**Background**

Fire brigades at refineries, depots and tunnels need water thrown from places where a crew cannot stand. We build fire-service equipment and will sell them a compact radio-controlled tracked robot with a water monitor. It drags one hose, which a fire engine charges. We expect to build 60 a year.

**Goals**

- Deliver 40 L/s at 8 bar on the inlet, from solid jet to wide fog, and throw the jet at least 60 m.
- Aim by remote control over at least 40 degrees to each side, and from 20 to 65 degrees of elevation.
- Hold its place against the jet on wet paving, with friction of about 0.6, at every elevation.
- Drive at 0.5 m/s or more and climb a 25 degree ramp while dragging 100 m of empty hose (250 N). Climb a 150 mm step.
- Run for 1 hour on 48 V with 1,500 W of drive power.
- Send the operator video and gas readings.

**Constraints**

- With the barrel facing ahead: at most 1,200 mm long and 900 mm wide, for doorways and the vehicle's locker. Mass at most 180 kg.
- Hose inlet: DN65 quick coupling on a G2 1/2 thread.
- Waterway proof pressure 12 bar.
- Electrical enclosure IP65, with its inside below 60 °C beside a fire.
- A stop button must cut all drives and leave the robot braked. A dead robot must still be towable and liftable.
- Parts and labour at most EUR 25,000 each at this volume.
- We have sheet-metal, welding, machining and assembly shops. Regular suppliers offer castings, forgings, mouldings, printed parts, rubber, springs, gears, coatings and circuit boards.

## Design

**What the jet does to a light carrier**

The jet sets the loads. Eight bar turned wholly into speed gives 40 m/s, so 40 L/s pushes back with at most 40 kg/s x 40 m/s = 1,600 N. That is more than the weight of a 150 kg robot, 1,470 N.

At 15 degrees of elevation the push is 1,545 N backward and 414 N down. Holding that takes a friction of 1,545 / (1,470 + 414) = 0.82. At 30 degrees it takes about 0.6. Low jets on wet paving will therefore slide the robot unless the pump pressure comes down. Ballast would cure this and break the mass limit, so a pressure sensor in the inlet makes the controller hold the barrel above 35 degrees at more than 5 bar, or when the sensor's signal fails. At 5 bar the lowest jet asks only 966 / (1,470 + 259) = 0.56, but carries about 32 L/s, which I put to the buyer. If the pressure rises while the barrel is low, lifting it takes up to 2 s. With the stop pressed it can't lift at all, so the handbook has the pump kept under 5 bar until the stop is released. One hazard stays open: in those 2 s, 8 bar pushes with 1,545 N against a grip of 0.6 x (1,470 + 414) = 1,130 N, and the robot slides. A valve that limits the inlet to 5 bar while the barrel is low isn't in the model yet and must be worked out before release.

Tipping backward is the other risk. I put the barrel's pivot only 480 mm above the ground and the rear track wheel 436 mm behind the middle. The jet then tips with 1,545 N x 0.48 m = 742 N m. With the weight at mid-length, weight and downward push resist with 641 + 223 = 864 N m. The 16 kg battery goes into the nose, which adds to that. Still, 864 is only 1.16 times 742; the 5 bar limit makes it 780 / 464 = 1.7 on level ground.

Uphill the weight leans back as well. I take it 300 mm up, which should be on the safe side with battery, drives and tracks so low. On a 10 degree slope at 5 bar that leaves (631 + 139) / (464 + 77) = 1.4. Grip on wet paving gives out long before: at 2 degrees the low jet already asks (966 + 51) / (1,469 + 259) = 0.59. The handbook therefore allows water only on ground within 2 degrees of level.

**A barrel that does not fight its drives**

The simple monitor has a riser with the barrel beside it. A barrel 100 mm off the pan axis would load the pan drive with up to 155 N m whenever water flows. I instead lead the pipe out sideways from the pan swivel and round a 180 degree loop, and bring the barrel back to the centreline. The jet's line then crosses both the pan and the tilt axis, and the drives see only friction and weight.

Both axes can use the same drive. A 2.7 N m gearmotor turns a 64:1 worm; at an efficiency of 0.31 that gives 54 N m. The tilting parts, about 11 kg at 0.2 m, need some 22 N m. The rest must cover the swivel's friction under pressure, which is to be measured. Motor speed of 110 rpm gives 10 degrees per second. The worm's lead angle is 3.1 degrees, so it locks itself at any friction above 0.05 and needs no brake. The worm is steel and the wheel phosphor bronze. The wheel's teeth wrap the worm on one side only, so a finished spindle drops into a finished case.

Water pressure pulls each swivel apart: 12 bar on the 67 mm seal land is 4.2 kN. One crossed roller bearing, 70 x 100 x 13 and rated at 27.7 kN, takes thrust and moment together, which ask 7.6 kN of it. A pair of ball bearings would make the swivel longer and raise the barrel. Two O-rings seal the water, with a weep hole between them, so a worn seal shows itself before it floods the gears.

The waterway is 76.1 mm stainless tube, welded. Its 2.9 mm wall carries 16 MPa at proof pressure (1.2 x 76.1 / 5.8), against some 200 at yield. The loop bends at only 100 mm radius, so I start it from a 4 mm wall.

At the nozzle a fixed baffle leaves a 5.7 mm ring gap, and an aluminium sleeve slides 25 mm round it. Forward gives a jet and back gives fog. A 400 N electric actuator moves it. The throat narrows all the way to the baffle's rim. A 5.4 mm gap would pass an estimated 38 L/s as a jet, so the baffle's stem is long enough for 5.4 x 40 / 38 = 5.7 mm. I estimate that this gives 40 L/s as a jet and 43 L/s as fog, and a flow test must settle the stem's length.

**Getting torque out of a sealed hull**

The width limit shapes the drive. With two 150 mm belts at 620 mm centres, the hull is 422 mm wide inside, or 211 mm for each drive. A 92 mm gearbox with a 176 mm motor in line needs 268 mm. Right-angle gearboxes let the motors lie lengthwise.

The rear sprocket's axis is 85 mm above the ground, below the hull floor at 100 mm, so no straight shaft from the dry hull can reach it. Motors in the wheels would sit in water and rubble. I bring the drive shaft out higher up, at 176 mm, and run a 10B roller chain down to the sprocket in a greased case. A movable jockey roller takes up 1.3 % of chain wear.

Each 750 W motor gives 2.39 N m at 3,000 rpm. Through 30:1 and 84 % efficiency that is 60 N m at the sprocket, with 120 N m peak. At the belt's 73.5 mm pitch radius two sprockets pull 1,630 N. The ramp asks about 670 N for weight at 162 kg, 145 N for rolling and 250 N for hose, or 1,065 N. Speed is 100 rpm x 0.462 m = 0.77 m/s. The 4 N m motor brakes hold 120 N m at each sprocket, and the low jet asks 57.

**Tracks that climb and can be serviced**

On each side the upper front wheel stands ahead of the lower one, so the belt meets a step as a ramp. Its axle is 206 mm up, above the 150 mm step. Four road wheels ride on sprung arms and press with 160 N each on level ground, so the eight carry 1,280 N of the weight. Rigid wheels would be cheaper but would leave most of the belt unloaded on rubble.

A stone may load one rim of a front wheel with the robot's whole weight. With its bearings 69 mm apart, 1,470 N at the rim's edge puts 1,470 x 109.5 / 69 = 2.3 kN on one bearing at 150 kg, or 2.5 kN at 162 kg, against 3.75 kN.

Two 5 mm aluminium plates, 20 mm apart, form each side frame. The red outer plate is only a cover, so it comes off while the frame stays bolted and the belt is tensioned.

**Sixty a year, and no tooling**

The cost aim rules out dies and moulds. The hull is 3 mm mild steel, laser cut, with floor and nose folded from one sheet and flat sides welded on. Stainless would cost more for a box that gets powder coat anyway. Deck, nose cover and lids are 2 mm aluminium to save mass, and each presses a gasket or foam seal. Wheels are turned from nylon. The chain cases, one of each hand, are printed in PA12 powder, since two moulds would never pay back at 60 each. Swivels, hubs and shafts are turned, and gear cases milled. Tracks, chains, gearboxes, motors, actuator and camera are bought.

**Power, heat and wiring**

A 48 V, 40 Ah battery holds 1,920 Wh. It feeds the drivers through an 80 A fuse, main switch and contactor. The stop button cuts off the contactor's coil and the monitor's motor bridges, and the brakes close. A knob on the rear wall releases both brakes by cable for towing, and four welded lugs take shackles. The rear wall is only 3 mm thick and hangs on six M6 screws, so the rear lugs are 8 mm plates welded flat to the hull's sides. Their eyes lie above the belts and behind the console, where a shackle has room.

Pan travel is 90 degrees in all, so the monitor's cable hangs in a slack loop and needs no slip ring. A branch at the inlet feeds three spray nozzles over the robot. A probe inside the front wall opens their valve at 50 °C.

**Order of building**

The hull is welded and coated first. Gearmotors go in from the rear, then chains, side frames and belts go on outside. The feed pipe with its pan case follows, then rear wall and deck. The equipment shelf slides in through the open nose, then the battery. The monitor drops into mesh, and the leads are plugged in before the nose closes. Nozzle and camera come last.

**Check against the brief**

- Flow: missed below 35 degrees, where 5 bar is the limit, with about 32 L/s as a jet and 34 L/s as fog. At 8 bar the estimated 40 L/s as a jet has no margin and the 43 L/s as fog a thin one; both are to be tested.
- Throw of 60 m: to be tested.
- Aim: met sideways, 45 degrees each way. Upward the drive reaches 15 to 73 degrees, but at more than 5 bar only 35 to 73, which misses the 20 asked. This and the lower flow stay open until the buyer answers; if the answer is no, the robot needs a ground anchor, which has yet to be drawn.
- Holding against the jet: missed below about 30 degrees on wet paving at full pressure. The limit keeps the barrel out of that range and asks a friction of at most 0.56 on level ground, or 0.59 at 2 degrees, against 0.6. That is to be tested, also with a quick rise in pressure, which slides the robot unless the inlet gets its valve.
- Speed: met, 0.77 m/s.
- Ramp: torque met. With the hose it needs a friction of about 0.64, which wet paving at 0.6 doesn't give. The brief names wet paving only for the jet; on a dry ramp grip is to be tested. Whether the ramp may be wet is still to be asked; if so, the belts need more grip.
- Step: to be tested.
- Running time: to be tested. 1,920 Wh / 1,500 W = 1.28 h, but losses in motors and drivers and the electronics' share still come off that.
- Video and gas readings: camera, gas transmitter and radio are on board; to be tested with the operator's console, which is a separate unit.
- Size: met, 1,039 mm over the belts and 793 mm over the rear plates' screws.
- Mass: I aim at 150 kg, but the groups add up to about 162. That is inside 180; to be weighed.
- Inlet: met, a DN65 quick coupling on a G2 1/2 thread.
- Proof pressure, IP65 and inside temperature: to be tested.
- Stop: met in layout, to be tried on the first robot.
- Towing and lifting: to be tested. All four lugs must be proof-loaded before the first lift. The slings need a spreader, or they press on nose and console.
- Cost: not costed, so not shown; parts and labour must be added up against the EUR 25,000 before release. Laser-cut sheet, bought drives, shared swivel parts and printed cases serve it.

Two tight places remain. The camera hood clears the pan elbow by an estimated 5 mm at the tilt's hard stop. Weld scatter can use that up, so the gap must be measured on the first robot and the camera moved ahead if they touch. The chain's inner cheek projects 8 mm past the belt's inner edge, toward the hull, and is only 35 mm off the ground, where rubble can strike it; a steel skid ahead of it must be added.

Before release, the pressure limit must be tried on wet paving, the lugs proof-loaded and the stem's final length settled by the flow test.

design.py (build123d, millimetres) builds the pieces and their assembly, and ends with product, the parts list, where each made piece names the folder of its shop programs. Its other words: bodies: what moves as one, the first standing still; joins: how the copies of a body hold; joints: a tree, each at 0 in the pose drawn; stops: copies that meet at the end of a range; couples: gears, screws, belts and cables; springs: their two ends; cables: drawn only; order: each copy with the way it comes from, and how far; show: about six seconds of the product at work; carries: the load of its use; yearly: how many are made in a year; spec: the ratings, loads, sizes and flows of such a product; drives: what moves each axis; tools: tool points with their payload. Part 1 of 5:

FILE: design.py
"""Tracked firefighting robot with a 40 L/s water monitor. The nose points to -x, the left side is -y."""
import math
from collections import defaultdict
from contextlib import contextmanager

from build123d import *


PITCH = {3: 0.5, 4: 0.7, 5: 0.8, 6: 1, 8: 1.25, 10: 1.5}
CORE = {3: 2.5, 4: 3.3, 5: 4.2, 6: 5, 8: 6.8, 10: 8.5}
CLEAR = {3: 3.4, 4: 4.5, 5: 5.5, 6: 6.6, 8: 9, 10: 11}
G_HOSE, G_HOSE_PITCH, G_HOSE_CORE = 75.18, 2.309, 72.2  # ISO 228 G2 1/2
G_PORT, G_PORT_PITCH, G_PORT_CORE = 13.16, 1.337, 11.8  # ISO 228 G1/4
# Blind tapped holes: (thread, depth)
END_TAP, HULL_POST_TAP, CHEEK_POST_TAP, STEM_TAP, ARM_TAP = (8, 16), (10, 25), (10, 18), (8, 18), (6, 14)
CASE_TAP, PLATE_TAP, PAD_TAP, LUG_TAP = (6, 16), (4, 8), (6, 10), (6, 14)
UP = (Align.CENTER, Align.CENTER, Align.MIN)
DOWN = (Align.CENTER, Align.CENTER, Align.MAX)


def toward(start, length, degrees):
    return (start[0] + length * math.cos(math.radians(degrees)), start[1] + length * math.sin(math.radians(degrees)))


# Hull. Pairs are (x, z).
HULL_Y, WALL, SKIN, CLINCH_SHANK = 214, 3, 2, 0.9
INSIDE_Y = HULL_Y - WALL
FLOOR_Z, DECK_Z, REAR_X = 100, 385, 408
NOSE_KNEE, NOSE_SLOPE, NOSE_LENGTH = (-30, DECK_Z), 11.3, 443
TAIL_KNEE, TAIL_SLOPE, TAIL_LENGTH = (275, DECK_Z), 27, 168
NOSE = Pos(NOSE_KNEE[0], 0, DECK_Z) * Rot(0, -NOSE_SLOPE, 0)
FRONT_WALL = NOSE * Pos(-NOSE_LENGTH, 0, 0)
TAIL = Pos(TAIL_KNEE[0], 0, DECK_Z) * Rot(0, TAIL_SLOPE, 0)
GASKET, GASKET_FITTED, SKIRT_DEPTH, SKIRT_SCREW_DROP = 2, 1.6, 28, 17
FOAM_T, FOAM_GAP, FOAM_WIDTH = 5, 3.5, 20  # closed-cell seals, squeezed 30 %
SEAM, SEAM_GAP, RIB_AT, RIB_LENGTH = 14, 1, 45, 390  # the nose lifts off for battery, fuses and shelf
SEAM_BAR, SEAM_BAR_T, SILL, SILL_FOAM, LID_PLAY = 22, 5, 12, 8, 0.5
SEAM_MIDDLE, NOSE_INSIDE = SEAM + SEAM_GAP / 2, NOSE_LENGTH - WALL
SILL_LENGTH = NOSE_INSIDE - SEAM_MIDDLE - 1.5 * SEAM_BAR
SKIRT_Y = HULL_Y + GASKET_FITTED
DECK_Y = SKIRT_Y + SKIN


def under_nose(along, drop):
    return toward(toward(NOSE_KNEE, -along, NOSE_SLOPE), drop, NOSE_SLOPE - 90)


def under_tail(along, drop):
    return toward(toward(TAIL_KNEE, along, -TAIL_SLOPE), drop, -TAIL_SLOPE - 90)


NOSE_TOP = under_nose(NOSE_LENGTH, SKIN)
NOSE_FOOT = (NOSE_TOP[0] + (NOSE_TOP[1] - FLOOR_Z) * math.tan(math.radians(NOSE_SLOPE)), FLOOR_Z)
REAR_TOP = DECK_Z - (REAR_X - TAIL_KNEE[0]) * math.tan(math.radians(TAIL_SLOPE)) - SKIN / math.cos(math.radians(TAIL_SLOPE))
DECK_LINE = [under_tail(TAIL_LENGTH, 0), TAIL_KNEE, NOSE_KNEE, under_nose(NOSE_LENGTH, 0)]
SKIRT_END = under_tail(TAIL_LENGTH - 20, 0)
SKIRT_SCREWS = [*(under_nose(a, SKIRT_SCREW_DROP) for a in (392, 242, 48)), (130, DECK_Z - SKIRT_SCREW_DROP), under_tail(110, SKIRT_SCREW_DROP)]
REAR_FLANGE, REAR_SCREWS = 36, [(385, z) for z in (180, 223, 266)]
REAR_Y, INLET_X = INSIDE_Y - GASKET_FITTED, REAR_X - WALL - GASKET_FITTED
# A foam wedge lies from side to side under the sloping deck; the rear wall, its flanges and their gaskets squeeze it 25 to 39 %
WEDGE_X, WEDGE_GAP, WEDGE_BITE, SEAL_OVER = (-10, 2), 6, 3.8, 0.5
WEDGE = [(x, -WEDGE_GAP - WEDGE_BITE) for x in WEDGE_X] + [(x, -x * math.tan(math.radians(TAIL_SLOPE))) for x in WEDGE_X[::-1]]
WALL_TOP = REAR_TOP - WEDGE_GAP
CROSS_T, CROSS_WIDTH = 8, 180
HATCH_SIZE, CONSOLE_SIZE = (222, 370, 20.5), (160, 2 * DECK_Y, 42)
HATCH, CONSOLE = NOSE * Pos(-329, 0, HATCH_SIZE[2]), TAIL * Pos(86, 0, CONSOLE_SIZE[2])
HATCH_OPENING, CONSOLE_OPENING = (170, 310), (122, 390)
RAIL_T, LID_SCREW_DROP, LID_SCREW_INSET = 6, 13, 28
LID_SHOULDER, NOSE_SHOULDER = (7, 3), (8, 5)  # the covers keep their side play: each screw tightens on its shoulder
COAMING, COAMING_WALL = 15, 1.5
# The console is a lid over a welded wall of two rails and two ends, which presses its seal
CONSOLE_RAIL_T, CONSOLE_WALL_X, CONSOLE_WALL_TOP = 8, CONSOLE_SIZE[0] / 2 - 2 * SKIN, -SKIN - FOAM_GAP
VENT_AT, DRAINS, WEEP_OUTLET, LEAK_PROBE = (-60, 255), [(-400, -175), (365, 175)], (215, 60), (215, -60)
BEACON_AT, BEACON_SCREWS = (179, -145), [(-35, 0), (35, 0)]
AERIAL_AT, STUB_AT = (242, -30), (232, -62)
HARNESS_AT, SOCKET_FACE, PLUG_TOP = (-10, -48), 4, 28
SPRAYER_AT, SPRAYER_BALL = (250, 335), 24
SPRAY_RISE, SPRAY_TOE = 25, 10  # the side sprayers throw their cones forward and inward, over deck, nose and front wheels
HEAT_PROBE = (185, -50)  # (y, z) inside the front wall
TOW_T, TOW_BASE, TOW_REACH, TOW_EYE, TOW_RIM = 8, 70, 26, 24, 10
TOW_Y, FRONT_TOW_DROP = 192, 150
# The rear lug's foot passes between two screws of the rear wall, and its eye lies behind the console
REAR_LUG_AT, REAR_LUG_FOOT, REAR_LUG_HEAD = (465, 244.5), (-115, 11), -53
RELEASE_AT, RELEASE_DEPTH = (-90, 135), 34  # (y, z) of the knob on the rear wall that opens both brakes for towing
# On the console: (down the slope, y, hole)
STOP_AT, SWITCH_AT, SOCKET_AT, GAUGE_AT, GAS_AT = (-40, -68, 22.3), (-22, -158, 22.3), (24, -158, 22.3), (-6, -78, 12.3), (20, 148, 22.3)
BUTTONS_AT, PILOTS_AT = [(22, -75, 16.3), (48, -75, 16.3)], [(-18, 0, 8.3), (30, 0, 8.3)]
CELL_DROP = 22
CONSOLE_PORTS = [(0, -CELL_DROP), (GAS_AT[1], -CELL_DROP)]
LAMP_X, LAMP_RISE, LAMP_WIDTH, LAMP_SCREWS = -88, 40, 160, [(0, -45), (0, 45)]
LAMP_SOCKET_AT, LAMP_PLAY = (-46, 112), 0.2

# Running gear
TRACK_Y, TRACK_WIDTH, CARCASS, TREAD, TREADS = 310, 150, 9, 7, 42
TRACK_PITCH, TRACK_LUGS, LUG_WIDTH, LUG_HEIGHT, SPROCKET_TEETH = 42, 55, 32, 11, 11  # the cords run 55 x 42 = 2310 round the wheels
BELT_Z = CARCASS + TREAD
SPROCKET_D = round(SPROCKET_TEETH * TRACK_PITCH / math.pi - CARCASS)
APEX_D, IDLER_D, LEAD_D, ROAD_D = 90, 146, 136, 80
SPROCKET_AT, APEX_AT, IDLER_AT, LEAD_AT = (436, BELT_Z + SPROCKET_D / 2), (96, 292), (-429, 206), (-340, BELT_Z + LEAD_D / 2)
BELT_WHEELS = [(SPROCKET_AT, SPROCKET_D / 2), (APEX_AT, APEX_D / 2), (IDLER_AT, IDLER_D / 2), (LEAD_AT, LEAD_D / 2)]
WHEEL_GAP, WIDE_FACE, ROAD_FACE, DISH = 17, 75, 39, 8
WHEEL_POCKETS, POCKET_D, POCKET_DEPTH = [toward((0, 0), 44, 45 * k) for k in range(8)], 28, 47
SPROCKET_HOLES, SPROCKET_HOLE_D = [toward((0, 0), 39, 22.5 + 45 * k) for k in range(8)], 24
FRAME_GAP, FRAME_T, HUB_D, HUB_SEAT = 20, 5, 42, 34.99
FRAME_HALF = FRAME_GAP / 2 + FRAME_T
# The front hubs reach into both halves of their wheels: with the bearings 69 apart, 1470 N on one rim ask 2.3 kN of a 6202's 3.75
HUB_HALF, HUB_BEARING, HUB_FLOAT, HUB_BORE, HUB_PILOT, HUB_NECK, HUB_FLANGE = 40, 11, 0.15, 30, HUB_D - 0.05, HUB_D - 0.5, 70
HUB_SCREWS, HUB_ROOM, HEAD_ROOM, WHEEL_BOSS = [toward((0, 0), 29, 45 + 90 * k) for k in range(4)], 45, (74, 3), (21, 2)
RED_Y, RED_T, COVER_Y = 358, 6, 387
SLEEVE_LENGTH = RED_Y - TRACK_Y - FRAME_HALF
# The side plate is only a cover: its pillars and standoffs keep frame and tension block bolted while the track is set
PILLAR_HEX, PILLAR_LENGTH, FRAME_STUD, STUD_OUT = 22, 30, 65, 16
STANDOFFS, STANDOFF_TAP = {5: (8, 8), 6: (10, 12)}, 12  # thread: (across flats, stud)
FRONT_BOLT, CAP_BOLT, MIDDLE_BOLT = (-272, IDLER_AT[1]), (-188, 155), (60, 140)
SEEN_BOLTS = [FRONT_BOLT, CAP_BOLT, MIDDLE_BOLT]
FRAME_BOLTS = [(-210, IDLER_AT[1]), (20, 282), (170, 165)]
FRAME_TIES, SPIGOT_D = [(-255, 140), (-30, 280), (205, 140)], 14
PLATE_SCREWS = [(-118, 135), (-80, 150), (-8, 157), (-8, 136)]  # the last stays clear of a road wheel whose arm squeezes its bump stop
ANCHOR_AT, ANCHOR_SIZE, ANCHOR_SPAN = (-108, IDLER_AT[1]), (20, 44), 24
ANCHOR_SCREWS = [(ANCHOR_AT[0], ANCHOR_AT[1] + k * ANCHOR_SPAN / 2) for k in (-1, 1)]
SLIDE_TAIL, SLIDE_BACK, SLIDE_ON, TENSION_SCREW = -172, 18, 15, 90  # back frees 28 of the belt, on takes up 24
RUNNING_WIDTH = FRAME_GAP - 0.4  # of the faced slide, and of a faced arm with its bushes
CHEVRONS, CHEVRON_PITCH, CHEVRON_AT = 12, 31.5, (-204, 87)
PIVOTS = [(-251 + 152 * k, 90) for k in range(4)]
ARM_T, ARM_BOSS, ARM_EYE, BUSH_D, PIVOT_D, PIVOT_HOLE = 14, 15, 26, 18, 14, 8.2
ARM_SWING, ARM_DROOP = 22, 12  # a wheel rises 30 and drops 15
ARM_WHEEL = (74, BELT_Z + ROAD_D / 2 - PIVOTS[0][1])
ARM_ANGLE = math.degrees(math.atan2(ARM_WHEEL[1], ARM_WHEEL[0]))
BUMP_D, BUMP_T, PIN_D, PIN_END = 24, 12, 12, 10
BUMP_AT = toward(toward((0, 0), math.hypot(*ARM_WHEEL), ARM_ANGLE + ARM_SWING), ARM_EYE + BUMP_D / 2, ARM_ANGLE + ARM_SWING + 90)
HEEL_LENGTH, HEEL_TIP, HEEL_LEVER = 32, 7, 23  # the arm's heel lies under its rebound stop
HEEL_FACING = 90 - ARM_DROOP + math.degrees(math.asin((ARM_BOSS - HEEL_TIP) / HEEL_LENGTH))
REBOUND_AT = toward(toward((0, 0), ARM_BOSS + BUMP_D / 2, HEEL_FACING), HEEL_LEVER, HEEL_FACING + 90)
# 31.5 N/mm: a wheel presses with 35 N at its rebound stop, 160 N on level ground and 300 N at its bump stop
SPRING_AT, SPRING_D, SPRING_WIRE, SPRING_COILS, SPRING_FREE, SPRING_FITTED = (38, 4), 30, 4.5, 8, 82, 72
BALL_D, BALL_RISE, BALL_SHANK = 10, 11, 12.5  # DIN 71803 ball stud
SPRING_CUP_T, SPRING_SOCKET = 3, (10.2, 5.8)
SPRING_CUP_BLANK = [(0, -SPRING_CUP_T), (SPRING_D, -SPRING_CUP_T), (SPRING_D, 0), (20, 0), (20, 8), (18, 9), (0, 9)]  # (diameter, z)
SEAT_T, SEAT_TAB, SEAT_Z = 6, 32, SPRING_AT[1] + SPRING_FITTED + SPRING_CUP_T

# Track drive: gearbox, shaft, sprocket shaft, and a 10B chain that runs in a sealed case full of grease
# The rated 60 N m pull 1570 N, which is 23 MPa in the chain's joints
CHAIN_PITCH, CHAIN_ROLLER, CHAIN_PLATE, CHAIN_TEETH, CHAIN_LINKS = 15.875, 10.16, 14.7, 15, 38
CHAIN_CENTRES, CHAIN_SLOPE = 182, 30
CHAIN_R = CHAIN_PITCH / 2 / math.sin(math.pi / CHAIN_TEETH)
CHAIN_WHEEL_T, CHAIN_WHEEL_LENGTH, CHAIN_HUB = 9.1, 30, 57
CHAIN_SET_SCREW = (CHAIN_WHEEL_LENGTH - CHAIN_WHEEL_T) / 2
JOCKEY_AT, JOCKEY_SLOT, JOCKEY_D, JOCKEY_BORE, JOCKEY_FOOT = (122, -50.2), (-53, -34), 28, 16, 2  # the slot takes up 1.3 % of wear
CHAIN_LOOP = [((0, 0), CHAIN_R), (JOCKEY_AT, -(JOCKEY_D + CHAIN_PLATE) / 2), ((CHAIN_CENTRES, 0), CHAIN_R)]
CHAIN_ROOM, ROOM_DEPTH, ROOM_WALL = [((0, 0), 47.5), ((JOCKEY_AT[0], JOCKEY_SLOT[0]), 16), ((CHAIN_CENTRES, 0), 47.5)], 24.5, 2.5
ROOM_SCREWS, ROOM_SCREW_SEAT, ROOM_NIPPLE, SLOT_COVER_T = [(72, 20), (128, 20), (84, -54)], 6, (156, -50), 3
ROOM_HEIGHT, ROOM_DRAIN = ROOM_DEPTH + ROOM_WALL, toward((CHAIN_CENTRES, 0), 44, CHAIN_SLOPE - 90)
HUB_HOLE, SEAL_FACE_D, SEAL_FACE_T, SEAL_FACE_Z = CHAIN_HUB + 1.2, 74, 2, ROOM_HEIGHT - 1
POST_BOSS, POST_GROOVE = (30, 6), (24.7, 4)  # (diameter, height), for an O-ring 19 x 3
JOCKEY_PIN, JOCKEY_TOP = JOCKEY_BORE - 0.2, ROOM_DEPTH - 0.5
JOCKEY_BLANK = [(0, 0), (24, 0), (24, JOCKEY_FOOT), (JOCKEY_PIN, JOCKEY_FOOT), (JOCKEY_PIN, JOCKEY_TOP - 0.5), (JOCKEY_PIN - 1, JOCKEY_TOP), (0, JOCKEY_TOP)]  # (diameter, z)
DRIVE_AT = toward(SPROCKET_AT, -CHAIN_CENTRES, -CHAIN_SLOPE)
DRIVE_BOLT_CIRCLE, HOUSING_PILOT = 85, 60
# The housing's O-ring clings to a groove in its flange, and the hull's outer face squeezes it 20 %: it passes no edge
HOUSING_RING, HOUSING_GROOVE, HOUSING_GROOVE_DEPTH = (64, 2.5), (64.5, 71.5), 2  # (bore, cord), (inside, outside)
# The sprocket shaft is located by its outer 6004, under a keeper; the other two slide in seats that are 1 deeper than they are wide
CHEEK_T, INNER_CHEEK_Y, CHEEK_SEAT, FLOAT_SEAT = 15, 227, (41.98, 12), (42.02, 13)
KEEPER_D, KEEPER_T, KEEPER_SCREWS = 68, 2, [toward((0, 0), 27, 120 * k) for k in range(3)]
ANVIL_HOLE = 22  # in the inner cheek: an anvil backs the sprocket shaft while its outer bearing is pressed on
CHEEK_FACE_Y = INNER_CHEEK_Y + CHEEK_T
CHEEK_POSTS, CHEEK_POST_D = [(-62, 0), (55, 0), (90, 0)], 20
CHEEK_SCREWS = [toward((0, 0), DRIVE_BOLT_CIRCLE / 2, CHAIN_SLOPE + 60 * k) for k in range(6)]
COVER_SCREWS, COVER_HOLE = [(73, 0), (108, 23), (108, -23)], 36
SPROCKET_HALF, SHAFT_D, JOURNAL_D = 30, 25, 20
CHAIN_WHEEL_Y = TRACK_Y - SPROCKET_HALF - CHAIN_WHEEL_LENGTH
CHAIN_Y = CHAIN_WHEEL_Y + CHAIN_WHEEL_T / 2
HOUSING_START, SEAL_RING_D = INSIDE_Y - 3, 30
SEAL_RING_Y = HOUSING_START + 24
GEARBOX_WIDTH, GEARBOX_OFFSET, GEARBOX_FLANGE = 92, 50, -80
GEARBOX_Y = INSIDE_Y - GEARBOX_WIDTH / 2
RELEASE_R, RELEASE_EAR, RELEASE_LEVER, LEVER_T = 60, 118, 153, 3  # on the motor, for its brake's Bowden cable
SHAFT_RELIEF, SHAFT_END = TRACK_Y - SPROCKET_HALF + 2, RED_Y + CHEEK_SEAT[1] - 0.3
KEY_WIDTH, KEY_DEPTH, KEYWAY_TOP = 8, 4, 15.8  # DIN 6885 for a 25 shaft
CHAIN_KEY = (CHAIN_WHEEL_Y + CHAIN_WHEEL_LENGTH / 2, 25)
DRIVE_KEYS, SPROCKET_KEYS = [(GEARBOX_Y, 50), CHAIN_KEY], [CHAIN_KEY, (TRACK_Y, 50)]

# Waterway
PIPE_D, PIPE_WALL, ELBOW_R, LOOP_R, FEED_R = 76.1, 2.9, 76, 100, 115
LOOP_WALL = 4  # the tight bend needs a thicker wall
PAN_X, MONITOR_Z, INLET_Z, ELEVATION = 98, 480, 180, 16
TILT_X = PAN_X - 2 * LOOP_R
NIPPLE_BACK, NIPPLE_THREAD, NIPPLE_PORT, NIPPLE_CIRCLE, NIPPLE_NECK = -42, (33, 53), -21, 106, 80
NIPPLE_FLANGE, PORT_FACE, PORT_FACE_D = 119, 43, 22
NIPPLE_SCREWS = [toward((0, 0), NIPPLE_CIRCLE / 2, 45 + 90 * k) for k in range(4)]
# Both swivels, along the flow
SWIVEL_D, CASE_BORE, CASE_FROM, CASE_TO, SWIVEL_START, FLANGE_T = 130, 106, 16, 60, -8, 8
SPINDLE_D, SPINDLE_BORE, SEAL_LAND, SHOULDER_D, SPINDLE_NOSE = 70, 60, 67, 80, -1
INLET_BACK, INLET_TOP, SEALS_Z, WEEP_Z, WEEP_TAP = 6, 21, (5, 17), 11, (5, 8)
# One crossed roller bearing takes thrust and moment: the jet asks 7.6 kN of its 27.7
RACE_D, RACE_FROM, RACE_TO, CUP_LIP, COVER_T, NIP = 100, 52, 65, 3, 6, 0.1
NUT_T, NUT_PITCH, NUT_CORE, NUT_D, NUT_NOTCH = 6, 1.5, 68.4, 84, 6
NUT_NOTCHES = [(k * NUT_D / 2, 0) for k in (-1, 1)]
PAN_RANGE, TILT_RANGE = (-45, 45), (15 - ELEVATION, 73 - ELEVATION)
STOP_T, STOP_R, STOP_PIN, STOP_PIN_DEPTH, OVERTRAVEL = 4, 47, 8, 10, 2
SWIVEL_BOLTS = [toward((0, 0), 59, 90 + k * a) for a in (55, 105, 155) for k in (-1, 1)]
MODULE, WHEEL_TEETH, WORM_D, HOB_D, BACKLASH = 1.5, 64, 28, 33, 0.2  # the hob is a little larger than the worm
WHEEL_UNDER, WHEEL_OVER = 6, 8  # the wheel's face, from the worm's axis
WHEEL_BORE, WHEEL_HUB, WHEEL_KEY = SPINDLE_D + 0.1, 80, 20
WHEEL_THROAT, WHEEL_RIM = MODULE * (WHEEL_TEETH + 2), 102.5
WORM_LEAD, WORM_CUT, WORM_HALF, WORM_SEAT, WORM_BEARING = math.pi * MODULE, 16, 45, 32, 9
WORM_ROOT, WORM_TIP, WORM_SHOULDER = WORM_D - 2.5 * MODULE, WORM_D + 2 * MODULE, WORM_HALF - WORM_BEARING
# The motor plugs in: its shaft has 0.15 of play all round in the worm, and its cross pin drives the worm's fork
FORK_D, FORK_END, FORK_SLOT, WORM_SOCKET, DRIVE_PIN, DRIVE_PIN_Z = 14.6, 54.5, (3.3, 7), (8.3, 19.5), (3, 14), 7
WORM_CHAMFER = 3.5  # takes both ends of the thread down past its root, so that it leaves no feather edge
WORM_END = [(WORM_TIP, WORM_CUT - WORM_CHAMFER), (WORM_TIP - 2 * WORM_CHAMFER, WORM_CUT), (18, WORM_CUT),
            (18, WORM_SHOULDER), (15, WORM_SHOULDER), (15, WORM_HALF - 0.5), (FORK_D, WORM_HALF)]  # (diameter, z)
WORM_BLANK = [(0, -WORM_HALF), *[(d, -z) for d, z in WORM_END[::-1]], *WORM_END, (FORK_D, FORK_END - 0.5), (FORK_D - 1, FORK_END), (0, FORK_END)]
HELIX = math.degrees(math.atan(MODULE / WORM_D))
WHEEL_LEAD = math.pi * WHEEL_TEETH * WORM_D
WORM_Y, WORM_Z = (MODULE * WHEEL_TEETH + WORM_D) / 2, (CASE_FROM + CASE_TO) / 2
STOP_Z = WORM_Z - WHEEL_UNDER - STOP_T
WHEEL_KEYWAY, SPINDLE_THREAD = (WORM_Z, WHEEL_KEY + 5), (INLET_TOP + 0.3, STOP_Z + 1)
WORM_PLATE, WORM_PLATE_T, WORM_CAP_T, WORM_SEAL = (46, CASE_TO - CASE_FROM), 6, 10, (26, 7.3)
CASE_HALF, CASE_BACK = 52, WORM_Y + WORM_PLATE[0] / 2
# Motor plate and cap are centred in the case's bore and tighten on metal; the steel shim under the cap is chosen to leave the worm its end float
WORM_PILOT, MOTOR_PILOT, CAP_BORE, CAP_SHIM, END_FLOAT, SCREW_NOTCH = WORM_SEAT - 0.03, 25.02, 22, 0.5, 0.1, 11.5
MOTOR_SPIGOT = CASE_HALF - WORM_HALF
CAP_SPIGOT, COLLAR_LENGTH = MOTOR_SPIGOT + CAP_SHIM - END_FLOAT, MOTOR_SPIGOT + WORM_CAP_T + 2
WORM_PLATE_SCREWS = [(i * 18, k * 17) for i in (-1, 1) for k in (-1, 1)]
MOTOR_SCREWS = [toward((0, 0), 16, a) for a in (0, 90, 180, 270)]
PAN_RISE, DECK_FLANGE_D = CROSS_T + SKIN, 180
FLANGE_GASKET, PAN_COVER_Z, TILT_COVER_Z = 3, CASE_TO + PAN_RISE + 2.6, CASE_TO + 7
RIM_SCREWS = [toward((0, 0), 80, 45 + 90 * k) for k in range(4)]
PAN_Z = DECK_Z - PAN_RISE - CASE_TO
PAN_SPINDLE_END, TILT_SPINDLE_END = MONITOR_Z - ELBOW_R - PAN_Z, 78
TILT_Y = ELBOW_R + TILT_SPINDLE_END
LOOP_LEG = TILT_Y - SWIVEL_START - ELBOW_R
FEED_RUN, FEED_RISE = INLET_X + NIPPLE_BACK - PAN_X - FEED_R, PAN_Z + SWIVEL_START - INLET_Z - FEED_R
PAN_SWIVEL = Pos(PAN_X, 0, PAN_Z)
TILT_SWIVEL = Location(Plane((TILT_X, TILT_Y, MONITOR_Z), x_dir=(-1, 0, 0), z_dir=(0, -1, 0)))
INLET = Location(Plane((INLET_X, 0, INLET_Z), x_dir=(0, 0, 1), z_dir=(1, 0, 0)))
# Barrel: z along the jet from the tilt axis, x above it
BARREL = Pos(TILT_X, 0, MONITOR_Z) * Rot(0, ELEVATION - 90, 0)
STUB_THREAD, BODY_THREAD, SPIDER_T = (95, 113), (96, 107), 15
BODY_D, BODY_BORE, SLIDE_D, MOUTH, BODY_SEALS = 100, 65, 90, 340, (235, 295)
SLEEVE_FROM, SLEEVE_TO, SLEEVE_TRAVEL = 205, 375, (-20, 5)
BAFFLE_AT, BAFFLE_LENGTH, STEM_D, STEM_PILOT, STEM_HOLE = 321.4, 29, 16, 4, 8.2
# The baffle's rim leaves 9.5 to the sleeve, in which the sheet of water turns forward without choking
BAFFLE_KNEE, BAFFLE_RIM = (48, 17.5), (72, 20.7)  # (diameter, z)
# The bore turns into its cone on a radius, and the gap to the baffle narrows all the way to its rim: 5.7 wide, which passes 40 L/s as a jet and 43 as fog at 8 bar
THROAT_R, THROAT_CONE, MOUTH_D = 15, 55, 86
THROAT_Z = MOUTH - (MOUTH_D - BODY_BORE) / 2 / math.tan(math.radians(THROAT_CONE))
NUT_SEAM, SPANNER_LUGS = 146, (90, 270)
SPIDER_D = G_HOSE_CORE - 0.3
SPIDER_BLANK = [(STEM_HOLE, 0), (SPIDER_D - 1, 0), (SPIDER_D, 0.5), (SPIDER_D, SPIDER_T - 0.5), (SPIDER_D - 1, SPIDER_T), (STEM_HOLE, SPIDER_T)]
STEM_FROM = STUB_THREAD[1] + SPIDER_T
ACTUATOR_TURN, ACTUATOR_R, ACTUATOR_EYE = 130, 80, 10
BODY_PAD, SLEEVE_PAD, PAD_D = (48.5, 135), (63, 310), 17
CAMERA_AT, MOUNT_SIZE, CAMERA_SCREWS = (152, -32, 82), (124, 72, 58), [(-25, 0), (25, 0)]
CAMERA_GLAND = -102
CAMERA_AHEAD = 12  # its screws lie ahead of the mount's middle, so the hood clears the pan elbow at the tilt's hard stop
STEM_Y = CAMERA_AT[1] - MOUNT_SIZE[1] / 2
LUG_SCREWS, STEM_T = (50, 66), 6

# Inside the hull
FLOOR_TOP, BOSS_HEIGHT, SHELF_T, MAT_T = FLOOR_Z + WALL, 14, 4, 3
BATTERY_X, BATTERY_SIZE, STRAP_X, STRAP_FOOT, STRAP_WIDTH = -265, (260, 330, 165), (-345, -215), 186, 30
BATTERY_Z = FLOOR_TOP + SKIN + MAT_T
BATTERY_TOP = BATTERY_Z + BATTERY_SIZE[2]
SHELF_X, SHELF_SIZE = 38, (310, 384)
SHELF_Z = FLOOR_TOP + BOSS_HEIGHT + SHELF_T
SHELF_SCREWS, SHELF_STUDS = [(-105, -180), (-105, 180)], [(187, -160), (187, 160)]
# name: (length, width, height), and where each copy stands
MODULES = {"Motor driver": ((140, 90, 40), [(105, -120), (105, 120)]), "Converter 24 V": ((74, 74, 32), [(70, 0)]),
           "Converter 12 V": ((58, 40, 22), [(-30, 165)]), "Contactor": ((50, 46, 56), [(-25, -163)]),
           "Fuse holder": ((80, 54, 30), [(-50, -110)]), "Radio": ((100, 46, 28), [(-50, 115)]),
           "Charge diode": ((26, 28, 20), [(-89, -156)]), "Busbar": ((70, 22, 16), [(85, -56)])}
LANE_Z, SADDLES, STUD_PITCH = 312, (60, 150), 17
BOARD_AT, BOARD_SIZE, BOARD_T, BOARD_LIFT, HEADER_HEIGHT = (-50, 0), (120, 160), 1.6, 8, 9
BOARD_HOLES = [(x, y) for x in (-38, 38) for y in (-74, 0, 74)]
BOARD_PLUGS = {"supply": (52, -60), "contactor": (52, -38), "pan": (52, -16), "monitor": (52, 22), "radio": (52, 56), "right driver": (16, 72), "stop": (-16, 72),
               "console": (-52, 48), "pressure": (-52, 32), "gas": (-52, 16), "valve": (-52, -28), "beacon": (-52, -50), "lamp": (-16, -72), "leak": (-52, -12), "heat": (-52, 1), "left driver": (16, -72)}


def outline(*corners):
    """A polygon; a third number rounds that corner."""
    with BuildSketch(mode=Mode.PRIVATE) as sketch:
        points = [c[:2] for c in corners]
        area = sum(a[0] * b[1] - b[0] * a[1] for a, b in zip(points, points[1:] + points[:1]))
        Polygon(*(points if area > 0 else points[::-1]), align=None)
        for x, y, radius in (c for c in corners if len(c) == 3):
            fillet(sketch.vertices().sort_by_distance((x, y, 0))[0], radius)
    return sketch.sketch


def half_section(*corners):
    """Half the section of a round piece, from (diameter, z); a third number chamfers that corner."""
    points = [Vector(c[0] / 2, c[1]) for c in corners]
    broken = []
    for k, (corner, point) in enumerate(zip(corners, points)):
        neighbours = (points[k - 1], points[(k + 1) % len(points)])
        broken += [point + (n - point).normalized() * corner[2] for n in neighbours] if len(corner) == 3 else [point]
    return Plane.XZ * outline(*[(p.X, p.Y) for p in broken])


def inset(line, distance):
    """The line that runs at a distance to the left of another."""
    points = [Vector(*p) for p in line]
    lefts = [(b - a).normalized().rotate(Axis.Z, 90) for a, b in zip(points, points[1:])]
    moved = [p + (a + b) * (distance / (1 + a.dot(b))) for p, a, b in zip(points, lefts[:1] + lefts, lefts + lefts[-1:])]
    return [(p.X, p.Y) for p in moved]


def bent(line, t):
    """The section of a sheet that lies to the left of a line, bent to an inner radius of its thickness."""
    other = inset(line, t)
    left = [(b[0] - a[0]) * (c[1] - b[1]) > (b[1] - a[1]) * (c[0] - b[0]) for a, b, c in zip(line, line[1:], line[2:])]
    near = [(*p, 2 * t if turn else t) for p, turn in zip(line[1:], left)]
    far = [(*p, t if turn else 2 * t) for p, turn in zip(other[1:], left)]
    return outline(line[0], *near, line[-1], other[-1], *far[::-1], other[0])


def channel(width, depth, t):
    return bent([(width / 2, -depth), (width / 2, 0), (-width / 2, 0), (-width / 2, -depth)], t)


def tangents(circles):
    """For circles in anticlockwise order: the directions in which a band round them meets and leaves each. One of negative radius presses from outside."""
    leaves = [math.degrees(math.atan2(b[1] - a[1], b[0] - a[0]) - math.acos((r - q) / math.dist(a, b)))
              for (a, r), (b, q) in zip(circles, circles[1:] + circles[:1])]
    return [(on, on + (off - on) % math.copysign(360, r)) for on, off, (_, r) in zip(leaves[-1:] + leaves, leaves, circles)]


def band(circles, grow=0):
    """The face inside a band that is stretched round circles."""
    arcs = [[toward(at, r + grow, a) for a in (on, (on + off) / 2, off)] for (at, r), (on, off) in zip(circles, tangents(circles))]
    with BuildSketch(mode=Mode.PRIVATE) as sketch:
        with BuildLine():
            for arc, following in zip(arcs, arcs[1:] + arcs[:1]):
                ThreePointArc(*arc)
                Line(arc[2], following[0])
        make_face()
    return sketch.sketch


def discs(points, d):
    with BuildSketch(mode=Mode.PRIVATE) as sketch:
        with Locations(*[p[:2] for p in points]):
            Circle(d / 2)
    return sketch.sketch


def hexagon(across_flats, z=0):
    with BuildSketch(Plane.XY.offset(z), mode=Mode.PRIVATE) as sketch:
        RegularPolygon(across_flats / 2, 6, major_radius=False)
    return sketch.sketch


def drill_depth(d, depth):
    return depth + 2.5 * PITCH[d]


def tapped(d, depth):
    """A blind tapped hole, down from z = 0."""
    floor = -drill_depth(d, depth)
    with BuildPart(mode=Mode.PRIVATE) as hole:
        revolve(half_section((0, 0), (d, 0), (d, -depth), (CORE[d], -depth), (CORE[d], floor), (0, floor - 0.3 * CORE[d])), Axis.Z)
    return hole.part


def drilled(d, depth):
    """A blind hole, down from z = 0."""
    with BuildPart(mode=Mode.PRIVATE) as hole:
        revolve(half_section((0, 0), (d, 0), (d, -depth), (0, -depth - 0.3 * d)), Axis.Z)
    return hole.part


def ring(outside, bore, length, edge=0):
    broken = (edge,) if edge else ()
    with BuildPart() as piece:
        revolve(half_section((bore, 0), (outside, 0, *broken), (outside, length, *broken), (bore, length)), Axis.Z)
    return piece.part


def post(d, length, thread, depth):
    with BuildPart() as piece:
        revolve(half_section((0, 0), (d, 0, 0.5), (d, length, 0.5), (0, length)), Axis.Z)
        with Locations(Pos(0, 0, length), Rot(180, 0, 0)):
            add(tapped(thread, depth), mode=Mode.SUBTRACT)
    return piece.part


def pan_of(size):
    """A sheet pan with four flanges, its top face on z = 0. Its corners are open, and lie outside any seal."""
    length, width, depth = size
    with BuildPart(mode=Mode.PRIVATE) as pan:
        extrude(Plane.XZ * channel(length, depth, SKIN), width / 2 - 2 * SKIN, both=True)
        extrude(Plane.YZ * channel(width, depth, SKIN), length / 2 - 2 * SKIN, both=True)
    return pan.part


def lid_screws(size):
    return [(k * (size[0] / 2 - LID_SCREW_INSET), -LID_SCREW_DROP) for k in (-1, 1)]


def on_chain_line(point):
    return toward(toward(DRIVE_AT, point[0], -CHAIN_SLOPE), point[1], 90 - CHAIN_SLOPE)


def from_pivots(point):
    return [(x + point[0], z + point[1]) for x, z in PIVOTS]


def module_screws(name):
    size, places = MODULES[name]
    return [(x + k * (size[0] / 2 + 6), y) for x, y in places for k in (-1, 1)]


# Hull

def make_hull_floor():
    with BuildPart() as floor:
        extrude(Plane.XZ * bent([NOSE_TOP, NOSE_FOOT, (REAR_X, FLOOR_Z)], WALL), INSIDE_Y, both=True)
        extrude(Plane.XY.offset(FLOOR_Z) * discs([*DRAINS, WEEP_OUTLET], 12.3), WALL, mode=Mode.SUBTRACT)
    return floor.part


def make_hull_side():
    knees = [(*p, 2 * SKIN) for p in inset(DECK_LINE, SKIN)[1:3]]
    with BuildPart() as wall:
        with BuildSketch():
            add(outline(NOSE_TOP, (*NOSE_FOOT, 2 * WALL), (REAR_X, FLOOR_Z), (REAR_X, REAR_TOP), *knees))
            add(discs(SEEN_BOLTS + FRAME_BOLTS, CLEAR[10]), mode=Mode.SUBTRACT)
            add(discs(SKIRT_SCREWS, 8.75), mode=Mode.SUBTRACT)  # M6 clinch nuts
            add(discs(REAR_SCREWS, CLEAR[6]), mode=Mode.SUBTRACT)
            add(discs([SPRAYER_AT, VENT_AT], 12.3), mode=Mode.SUBTRACT)
            with Locations(DRIVE_AT):
                Circle(HOUSING_PILOT / 2 + 0.25, mode=Mode.SUBTRACT)
                with PolarLocations(DRIVE_BOLT_CIRCLE / 2, 6):
                    Circle(CLEAR[8] / 2, mode=Mode.SUBTRACT)
        extrude(amount=WALL / 2, both=True)
    return wall.part


def make_rear_wall():
    front = REAR_X - REAR_FLANGE
    with BuildPart() as wall:
        section = bent([(front, -REAR_Y), (REAR_X, -REAR_Y), (REAR_X, REAR_Y), (front, REAR_Y)], WALL)
        extrude(Plane.XY.offset(FLOOR_TOP + FOAM_GAP) * section, WALL_TOP - FLOOR_TOP - FOAM_GAP)
        extrude(Plane.XZ * discs(REAR_SCREWS, 8.75), HULL_Y, both=True, mode=Mode.SUBTRACT)  # M6 clinch nuts
        with BuildSketch(Plane(INLET)):
            Circle(NIPPLE_NECK / 2 + 1)
            add(discs(NIPPLE_SCREWS, 7.5))  # wide enough for the welded pipe's scatter
        extrude(amount=2 * WALL, mode=Mode.SUBTRACT)
        extrude(Plane.YZ.offset(REAR_X) * discs([RELEASE_AT], 12.3), -WALL, mode=Mode.SUBTRACT)
    return wall.part


def make_tow_lug():
    """Takes a shackle, for towing, lashing or a sling; it stands on x = 0."""
    rim = TOW_EYE / 2 + TOW_RIM
    with BuildPart() as lug:
        with BuildSketch():
            add(band([((0, 0), TOW_BASE / 2), ((TOW_REACH, 0), rim)]))
            Rectangle(TOW_BASE, TOW_BASE, align=(Align.MIN, Align.CENTER), mode=Mode.INTERSECT)
            add(discs([(TOW_REACH, 0)], TOW_EYE), mode=Mode.SUBTRACT)
        extrude(amount=TOW_T / 2, both=True)
    return lug.part


def make_rear_lug():
    """Lies flat on the hull's side; its eye is at the origin."""
    (foot, half), rim = REAR_LUG_FOOT, TOW_EYE / 2 + TOW_RIM
    with BuildPart() as lug:
        with BuildSketch():
            add(band([((foot, 0), half), ((0, 0), half)]))
            add(band([((REAR_LUG_HEAD, 0), rim), ((0, 0), rim)]))
            add(discs([(0, 0)], TOW_EYE), mode=Mode.SUBTRACT)
        extrude(amount=TOW_T / 2, both=True)
    return lug.part


def make_wall_gasket():
    front, back = REAR_X - REAR_FLANGE, REAR_X - 2 * WALL
    with BuildPart() as gasket:
        with BuildSketch():
            add(outline((front, FLOOR_TOP), (back, FLOOR_TOP), (back, WALL_TOP), (front, WALL_TOP)))
            add(discs(REAR_SCREWS, CLEAR[6]), mode=Mode.SUBTRACT)
        extrude(amount=GASKET / 2, both=True)
    return gasket.part


def make_inlet_gasket():
    with BuildPart() as gasket:
        add(ring(NIPPLE_FLANGE, NIPPLE_NECK + 0.5, GASKET))
        extrude(discs(NIPPLE_SCREWS, CLEAR[6]), GASKET, mode=Mode.SUBTRACT)
    return gasket.part


def make_flange_gasket():
    with BuildPart() as gasket:
        add(ring(DECK_FLANGE_D - 4, DECK_FLANGE_D - 36, FLANGE_GASKET))
        extrude(discs(RIM_SCREWS, CLEAR[4]), FLANGE_GASKET, mode=Mode.SUBTRACT)
    return gasket.part


def strip(width, length, t):
    with BuildPart() as piece:
        Box(width, length, t, align=UP)
    return piece.part


def make_seam_seal():
    return strip(FOAM_WIDTH, 2 * (INSIDE_Y - GASKET + SEAL_OVER), FOAM_T)


def make_top_seal():
    with BuildPart() as seal:
        extrude(Plane.XZ * outline(*WEDGE), INSIDE_Y + SEAL_OVER, both=True)
    return seal.part


def make_seam_bar():
    return strip(SEAM_BAR, 2 * INSIDE_Y, SEAM_BAR_T)


def make_side_sill():
    return strip(SILL_LENGTH, SILL, WALL)


def make_nose_seal():
    """One closed frame, from wall to wall; its wide side lies under the seam between deck and nose."""
    rear, front, half = FOAM_WIDTH / 2, SEAM_MIDDLE - NOSE_INSIDE, INSIDE_Y - SILL_FOAM
    with BuildPart() as seal:
        with BuildSketch():
            add(outline((front, -INSIDE_Y), (rear, -INSIDE_Y), (rear, INSIDE_Y), (front, INSIDE_Y)))
            add(outline((front + SILL_FOAM, -half, 3), (-rear, -half, 3), (-rear, half, 3), (front + SILL_FOAM, half, 3)), mode=Mode.SUBTRACT)
        extrude(amount=FOAM_T)
    return seal.part


def make_strap_pad():
    return strip(STRAP_WIDTH, BATTERY_SIZE[1] - 20, FOAM_T)


def make_crossmember():
    with BuildPart() as plate:
        with BuildSketch():
            Rectangle(CROSS_WIDTH, 2 * INSIDE_Y)
            Circle(CASE_BORE / 2 + 0.25, mode=Mode.SUBTRACT)
            add(discs(SWIVEL_BOLTS, CLEAR[6]), mode=Mode.SUBTRACT)
            add(discs(RIM_SCREWS, 4), mode=Mode.SUBTRACT)
            with Locations((BEACON_AT[0] - PAN_X, BEACON_AT[1])):  # room for the beacon's screw and lead
                add(discs(BEACON_SCREWS[:1], 15), mode=Mode.SUBTRACT)
                add(band([((0, 0), 8), ((20, 0), 8)]), mode=Mode.SUBTRACT)
        extrude(amount=CROSS_T)
    return plate.part


def make_floor_boss():
    return ring(16, 6, BOSS_HEIGHT, 0.5)


def make_shelf_stud():
    head = BOSS_HEIGHT + SHELF_T + 0.4
    with BuildPart() as stud:
        revolve(half_section((0, 0), (16, 0, 0.5), (16, BOSS_HEIGHT), (8, BOSS_HEIGHT), (8, head), (15, head), (15, head + 3, 0.5), (0, head + 3)), Axis.Z)
    return stud.part


def make_nose_cover():
    nose = NOSE_LENGTH + FOAM_GAP + SKIN
    with BuildPart() as cover:
        extrude(Plane.XZ * bent([under_nose(SEAM + SEAM_GAP, 0), under_nose(nose, 0), under_nose(nose, SKIN + SKIRT_DEPTH)], SKIN), DECK_Y, both=True)
        with BuildSketch(Plane(HATCH)):
            RectangleRounded(*HATCH_OPENING, 12)
        extrude(amount=-HATCH_SIZE[2] - 2 * SKIN, mode=Mode.SUBTRACT)
    return cover.part


def make_deck():
    with BuildPart() as deck:
        extrude(Plane.XZ * bent([*DECK_LINE[:3], under_nose(SEAM, 0)], SKIN), DECK_Y, both=True)
        with BuildSketch(Plane(CONSOLE * Pos(-6, 0, 0))):
            RectangleRounded(*CONSOLE_OPENING, 12)
        extrude(amount=-CONSOLE_SIZE[2] - 2 * SKIN, mode=Mode.SUBTRACT)
        with BuildSketch(Plane.XY.offset(DECK_Z)):
            with Locations((PAN_X, 0)):
                Circle(CASE_BORE / 2 + 0.5)
                add(discs(SWIVEL_BOLTS, 7))
                add(discs(RIM_SCREWS, 5))
            with Locations(BEACON_AT):
                Circle(7)
                add(discs(BEACON_SCREWS, CLEAR[5]))
            add(discs([AERIAL_AT, STUB_AT], 12.3))
            add(discs([HARNESS_AT], 20.3))
        extrude(amount=-SKIN, mode=Mode.SUBTRACT)
    return deck.part


def skirt_of(t, *line, hole=7):
    top, bottom = inset(line, SKIN), inset(line, SKIN + SKIRT_DEPTH)
    with BuildPart() as skirt:
        with BuildSketch():
            add(outline(top[0], *[(*p, SKIN) for p in top[1:-1]], top[-1], *[(*p, 2) for p in bottom[::-1]]))
            add(discs(SKIRT_SCREWS, hole), mode=Mode.SUBTRACT)
        extrude(amount=t / 2, both=True)
    return skirt.part


def make_deck_skirt():
    return skirt_of(SKIN, SKIRT_END, TAIL_KNEE, NOSE_KNEE, under_nose(SEAM, 0))


def make_nose_skirt():
    return skirt_of(SKIN, under_nose(SEAM + SEAM_GAP, 0), DECK_LINE[-1], hole=NOSE_SHOULDER[0] + 0.4)


def make_deck_gasket():
    return skirt_of(GASKET, SKIRT_END, TAIL_KNEE, NOSE_KNEE, under_nose(SEAM, 0))


def rail_of(size, half, top, t):
    with BuildPart() as rail:
        with BuildSketch():
            add(outline((-half, -size[2]), (half, -size[2]), (half, top), (-half, top)))
            add(discs(lid_screws(size), 5), mode=Mode.SUBTRACT)
        extrude(amount=t / 2, both=True)
    return rail.part


def make_hatch_rail():
    return rail_of(HATCH_SIZE, HATCH_SIZE[0] / 2 - 10, -2 * SKIN - 0.5, RAIL_T)


def make_console_rail():
    return rail_of(CONSOLE_SIZE, CONSOLE_WALL_X, CONSOLE_WALL_TOP, CONSOLE_RAIL_T)


def console_end_of(*ports):
    half, bottom = CONSOLE_SIZE[1] / 2 - SKIN - LID_PLAY - CONSOLE_RAIL_T, -CONSOLE_SIZE[2]
    with BuildPart() as end:
        with BuildSketch():
            add(outline((-half, bottom), (half, bottom), (half, CONSOLE_WALL_TOP), (-half, CONSOLE_WALL_TOP)))
            if ports:
                add(discs(ports, 12.3), mode=Mode.SUBTRACT)
        extrude(amount=RAIL_T / 2, both=True)
    return end.part


def make_console_front():
    return console_end_of()


def make_console_back():
    return console_end_of(*CONSOLE_PORTS)


def make_cover_rib():
    with BuildPart() as tube:
        with BuildSketch(Plane.YZ):
            Rectangle(COAMING, COAMING)
            Rectangle(COAMING - 2 * COAMING_WALL, COAMING - 2 * COAMING_WALL, mode=Mode.SUBTRACT)
        extrude(amount=RIB_LENGTH / 2, both=True)
    return tube.part


def coaming_of(inside):
    """One mitred side of the frame round the hatch's opening, which lies toward -y."""
    half, stock = COAMING / 2, make_cover_rib()
    with BuildPart() as tube:
        add(stock)
        extrude(outline((-inside / 2, -half), (inside / 2, -half), (inside / 2 + COAMING, half), (-inside / 2 - COAMING, half)), half, both=True, mode=Mode.INTERSECT)
    return tube.part


def make_short_coaming():
    return coaming_of(HATCH_OPENING[0])


def make_long_coaming():
    return coaming_of(HATCH_OPENING[1])


def make_hatch():
    with BuildPart() as hatch:
        add(pan_of(HATCH_SIZE))
        extrude(Plane.XZ * discs(lid_screws(HATCH_SIZE), LID_SHOULDER[0] + 0.4), DECK_Y, both=True, mode=Mode.SUBTRACT)
        with BuildSketch():
            with Locations((LAMP_X + 25, 0)):
                add(discs(LAMP_SCREWS, 8.75))  # M6 clinch nuts
            with Locations(LAMP_SOCKET_AT):
                Circle(6.15)
        extrude(amount=-SKIN, mode=Mode.SUBTRACT)
    return hatch.part


def make_hatch_seal():
    with BuildPart() as seal:
        with BuildSketch():
            RectangleRounded(*[side + 2 * COAMING for side in HATCH_OPENING], 5)
            RectangleRounded(*HATCH_OPENING, 2, mode=Mode.SUBTRACT)
        extrude(amount=FOAM_T)
    return seal.part


def make_console_seal():
    length, width = 2 * CONSOLE_WALL_X, CONSOLE_SIZE[1] - 4 * SKIN
    with BuildPart() as seal:
        with BuildSketch():
            Rectangle(length, width)
            RectangleRounded(length - 2 * SILL_FOAM, width - 2 * SILL_FOAM, 2, mode=Mode.SUBTRACT)
        extrude(amount=FOAM_T)
    return seal.part


def make_console():
    with BuildPart() as console:
        add(pan_of((*CONSOLE_SIZE[:2], CONSOLE_SIZE[2] - 1.5)))
        extrude(Plane.XZ * discs(lid_screws(CONSOLE_SIZE), LID_SHOULDER[0] + 0.4), DECK_Y, both=True, mode=Mode.SUBTRACT)
        with BuildSketch():
            for place in (STOP_AT, SWITCH_AT, SOCKET_AT, GAUGE_AT, GAS_AT, *BUTTONS_AT, *PILOTS_AT):
                add(discs([place], place[2]))
        extrude(amount=-SKIN, mode=Mode.SUBTRACT)
        with BuildSketch(Plane.YZ.offset(CONSOLE_SIZE[0] / 2)):
            for y, z in CONSOLE_PORTS:
                add(band([((y, z), 14), ((y, -CONSOLE_SIZE[2]), 14)]))
        extrude(amount=-SKIN, mode=Mode.SUBTRACT)
    return console.part


def make_lamp_bracket():
    half = LAMP_WIDTH / 2 + LAMP_PLAY + WALL
    with BuildPart() as bracket:
        extrude(Plane.YZ * bent([(-half, 60), (-half, 0), (half, 0), (half, 60)], WALL), 50, both=True)
        ear = outline((-20, 0), (36, 0), (36, 16), (14, LAMP_RISE + 19, 19), (-20, LAMP_RISE + 19, 19))
        extrude(Plane.XZ * ear, half, both=True, mode=Mode.INTERSECT)
        extrude(Plane.XZ * discs([(0, LAMP_RISE)], CLEAR[8]), half, both=True, mode=Mode.SUBTRACT)
        extrude(Pos(25, 0) * discs(LAMP_SCREWS, CLEAR[6]), WALL, mode=Mode.SUBTRACT)
    return bracket.part

def make_battery_tray():
    half = BATTERY_SIZE[0] / 2 + SKIN + 0.8
    with BuildPart() as tray:
        extrude(Plane.XZ * bent([(-half, 24), (-half, 0), (half, 0), (half, 24)], SKIN), 140, both=True)
        with BuildSketch():
            with GridLocations(0, 130, 1, 2):
                RectangleRounded(190, 95, 15)
        extrude(amount=SKIN, mode=Mode.SUBTRACT)
    return tray.part


def make_battery_mat():
    return strip(BATTERY_SIZE[0] - 10, 280, MAT_T)


def make_battery_strap():
    half, top, toe = BATTERY_SIZE[1] / 2 + 0.8, BATTERY_TOP + FOAM_GAP - FLOOR_TOP - BOSS_HEIGHT, STRAP_FOOT + 12
    with BuildPart() as strap:
        extrude(Plane.YZ * bent([(-toe, 0), (-half, 0), (-half, top), (half, top), (half, 0), (toe, 0)], SKIN), STRAP_WIDTH / 2, both=True)
        extrude(discs([(0, -STRAP_FOOT), (0, STRAP_FOOT)], 7), SKIN, mode=Mode.SUBTRACT)
    return strap.part


def make_equipment_shelf():
    with BuildPart() as shelf:
        with BuildSketch():
            with Locations((SHELF_X, 0)):
                RectangleRounded(*SHELF_SIZE, 8)
            add(discs(SHELF_SCREWS, 7), mode=Mode.SUBTRACT)
            with Locations(*SHELF_STUDS):
                add(band([((0, 0), 4.7), ((12, 0), 7)]), mode=Mode.SUBTRACT)
            for name in MODULES:
                add(discs(module_screws(name), 4), mode=Mode.SUBTRACT)
            with Locations(BOARD_AT):
                add(discs(BOARD_HOLES, 3), mode=Mode.SUBTRACT)
        extrude(amount=SHELF_T)
    return shelf.part


def make_control_board():
    with BuildPart() as board:
        with BuildSketch():
            Rectangle(*BOARD_SIZE)
            add(discs(BOARD_HOLES, 3.2), mode=Mode.SUBTRACT)
        extrude(amount=BOARD_T)
    return board.part


# Running gear

def make_frame_plate():
    x, top, half = SPRING_AT[0], SEAT_Z + SEAT_T, SEAT_TAB / 2
    notch = [(x - 19, -16, 6), (x - 19, 28), (x - 14, 56), (x - 14, SEAT_Z - 0.3), (x - half, SEAT_Z - 0.3), (x - half, top),
             (x + half, top), (x + half, SEAT_Z - 0.3), (x + 13, SEAT_Z - 0.3), (x + 13, 22, 4)]  # for a spring and its seat
    arches = [(a + c[0], b + c[1], *c[2:]) for a, b in PIVOTS for c in ((-22, -16, 8), *notch, (100, 22, 10))]
    with BuildPart() as plate:
        with BuildSketch():
            add(outline((-378, 46, 36), (-312, 46, 20), *arches[:-1], (360, arches[-1][1], 10), (376, 142, 12), (300, 212, 20), (104, 324, 30), (-372, 236, 10)))
            add(discs([APEX_AT], HUB_D + 0.2), mode=Mode.SUBTRACT)
            with Locations(LEAD_AT):
                Circle(HUB_D / 2, mode=Mode.SUBTRACT)
                add(discs(HUB_SCREWS, CLEAR[6]), mode=Mode.SUBTRACT)
            add(discs([DRIVE_AT], 29), mode=Mode.SUBTRACT)
            add(discs(SEEN_BOLTS + FRAME_BOLTS + [on_chain_line(p) for p in CHEEK_POSTS], SPIGOT_D + 0.2), mode=Mode.SUBTRACT)
            add(discs(PIVOTS, PIVOT_HOLE), mode=Mode.SUBTRACT)
            add(discs(from_pivots(BUMP_AT) + from_pivots(REBOUND_AT), PIN_END + 0.3), mode=Mode.SUBTRACT)
            add(discs(ANCHOR_SCREWS + FRAME_TIES, CLEAR[6]), mode=Mode.SUBTRACT)
            add(discs(PLATE_SCREWS, 5), mode=Mode.SUBTRACT)
            # windows, two of them for the tension screw and its nut
            add(outline((-165, 184, 8), (-119, 184, 8), (-119, 255, 8), (-165, 248, 8)), mode=Mode.SUBTRACT)
            add(outline((-97, 188, 8), (60, 193, 12), (60, 250, 12), (-97, 260, 8)), mode=Mode.SUBTRACT)
            add(outline((85, 195, 10), (200, 195, 10), (200, 234, 10), (150, 258, 10), (85, 245, 10)), mode=Mode.SUBTRACT)
        extrude(amount=FRAME_T / 2, both=True)
    return plate.part


def make_side_plate():
    with BuildPart() as plate:
        with BuildSketch():
            add(outline((-400, 243), (25, 311, 4), (45, 262, 20), (120, 262), (138, 290), (232, 248, 4), (200, 205, 30), (198, 148, 20), (298, 84, 4), (290, 66, 4), (-340, 66)))
            for at, radius in BELT_WHEELS[1:]:
                add(discs([at], 2 * radius + 10), mode=Mode.SUBTRACT)
            add(discs(SEEN_BOLTS, CLEAR[10]), mode=Mode.SUBTRACT)
            add(discs(PLATE_SCREWS + ANCHOR_SCREWS, CLEAR[6]), mode=Mode.SUBTRACT)
            add(outline((-400, 135), (-352, 135), (-352, 195), (-400, 195)), mode=Mode.SUBTRACT)  # the horn between the front wheels is blunt
            with Locations(*[(CHEVRON_AT[0] + k * CHEVRON_PITCH, CHEVRON_AT[1]) for k in range(CHEVRONS)]):
                add(outline((0, 0), (10, -11), (19, -11), (9, 0), (19, 11), (10, 11)), mode=Mode.SUBTRACT)
        extrude(amount=RED_T / 2, both=True)
    return plate.part


def make_rear_plate():
    with BuildPart() as plate:
        with BuildSketch():
            add(outline((-76, -66, 56), (CHAIN_CENTRES + 62, -61, 52), (CHAIN_CENTRES + 62, 61, 52), (-76, 66, 56)))
            add(discs([(0, 0), (CHAIN_CENTRES, 0)], COVER_HOLE), mode=Mode.SUBTRACT)
            with Locations(*COVER_SCREWS):
                SlotOverall(22, CLEAR[6], mode=Mode.SUBTRACT)
        extrude(amount=RED_T / 2, both=True)
    return plate.part


def wheel_of(d, face, dish_d, *inside):
    """Half a twin wheel; z = 0 is the middle of the track."""
    with BuildPart() as wheel:
        revolve(half_section((15.03, inside[0][1], 0.5), *inside, (d, WHEEL_GAP, 2), (d, face, 2), (d - 16, face), (d - 22, face - 3),
                             (dish_d + 6, face - 3), (dish_d, face - DISH), (15.03, face - DISH)), Axis.Z)
    return wheel.part


def front_blank_of(d):
    room, depth = HEAD_ROOM
    return wheel_of(d, WIDE_FACE, 56, (HUB_ROOM, HUB_HALF), (HUB_ROOM, WHEEL_GAP + depth), (room, WHEEL_GAP + depth), (room, WHEEL_GAP))


def front_wheel_of(d):
    """It is hollow round the hub, and only its boss touches the bearing's inner ring."""
    blank, (boss, height) = front_blank_of(d), WHEEL_BOSS
    with BuildPart() as wheel:
        add(blank)
        revolve(half_section((boss, HUB_HALF), (HUB_ROOM, HUB_HALF), (HUB_ROOM, HUB_HALF + height), (boss, HUB_HALF + height)), Axis.Z, mode=Mode.SUBTRACT)
        extrude(Plane.XY.offset(WHEEL_GAP) * discs(WHEEL_POCKETS, POCKET_D), POCKET_DEPTH, mode=Mode.SUBTRACT)
    return wheel.part


def make_front_idler():
    return front_wheel_of(IDLER_D)


def make_lead_wheel():
    return front_wheel_of(LEAD_D)


def small_wheel_of(d, face, dish_d):
    boss, height = WHEEL_BOSS
    return wheel_of(d, face, dish_d, (boss, WHEEL_GAP - height), (boss, WHEEL_GAP))


def make_apex_roller():
    return small_wheel_of(APEX_D, WIDE_FACE, 40)


def make_road_wheel():
    return small_wheel_of(ROAD_D, ROAD_FACE, 32)


def axle_of(face, hub_half, collar_d=19):
    end, collar = face - DISH - 0.3, hub_half - HUB_BEARING
    with BuildPart() as axle:
        revolve(half_section((0, -end), (15, -end, 0.6), (15, -collar), (collar_d, -collar), (collar_d, collar), (15, collar), (15, end, 0.6), (0, end)), Axis.Z)
        with Locations(Pos(0, 0, end), Pos(0, 0, -end) * Rot(180, 0, 0)):
            add(tapped(*END_TAP), mode=Mode.SUBTRACT)
    return axle.part


def make_idler_axle():
    return axle_of(WIDE_FACE, HUB_HALF, collar_d=20)


def make_apex_axle():
    return axle_of(WIDE_FACE, FRAME_HALF)


def make_road_axle():
    return axle_of(ROAD_FACE, FRAME_HALF)


def hub_of(*outside, holes=None):
    """Takes a 6202 bearing in each end; its shoulders are closer together than the axle's, so the end screws don't load the balls."""
    half = outside[-1][1]
    low, high = HUB_BEARING - half, half - HUB_BEARING - HUB_FLOAT
    with BuildPart() as hub:
        revolve(half_section(*outside, (HUB_SEAT, half, 0.5), (HUB_SEAT, high), (HUB_BORE, high), (HUB_BORE, low), (HUB_SEAT, low), (HUB_SEAT, -half, 0.5)), Axis.Z)
        if holes:
            extrude(discs(HUB_SCREWS, holes), half, both=True, mode=Mode.SUBTRACT)
    return hub.part


def make_frame_hub():
    half = FRAME_GAP / 2
    return hub_of((HUB_D, -FRAME_HALF, 0.5), (HUB_D, -half), (48, -half), (48, half), (HUB_D, half), (HUB_D, FRAME_HALF, 0.5))


def make_arm_hub():
    return hub_of((HUB_D + 0.05, -FRAME_HALF, 0.8), (HUB_D + 0.05, FRAME_HALF, 0.8))
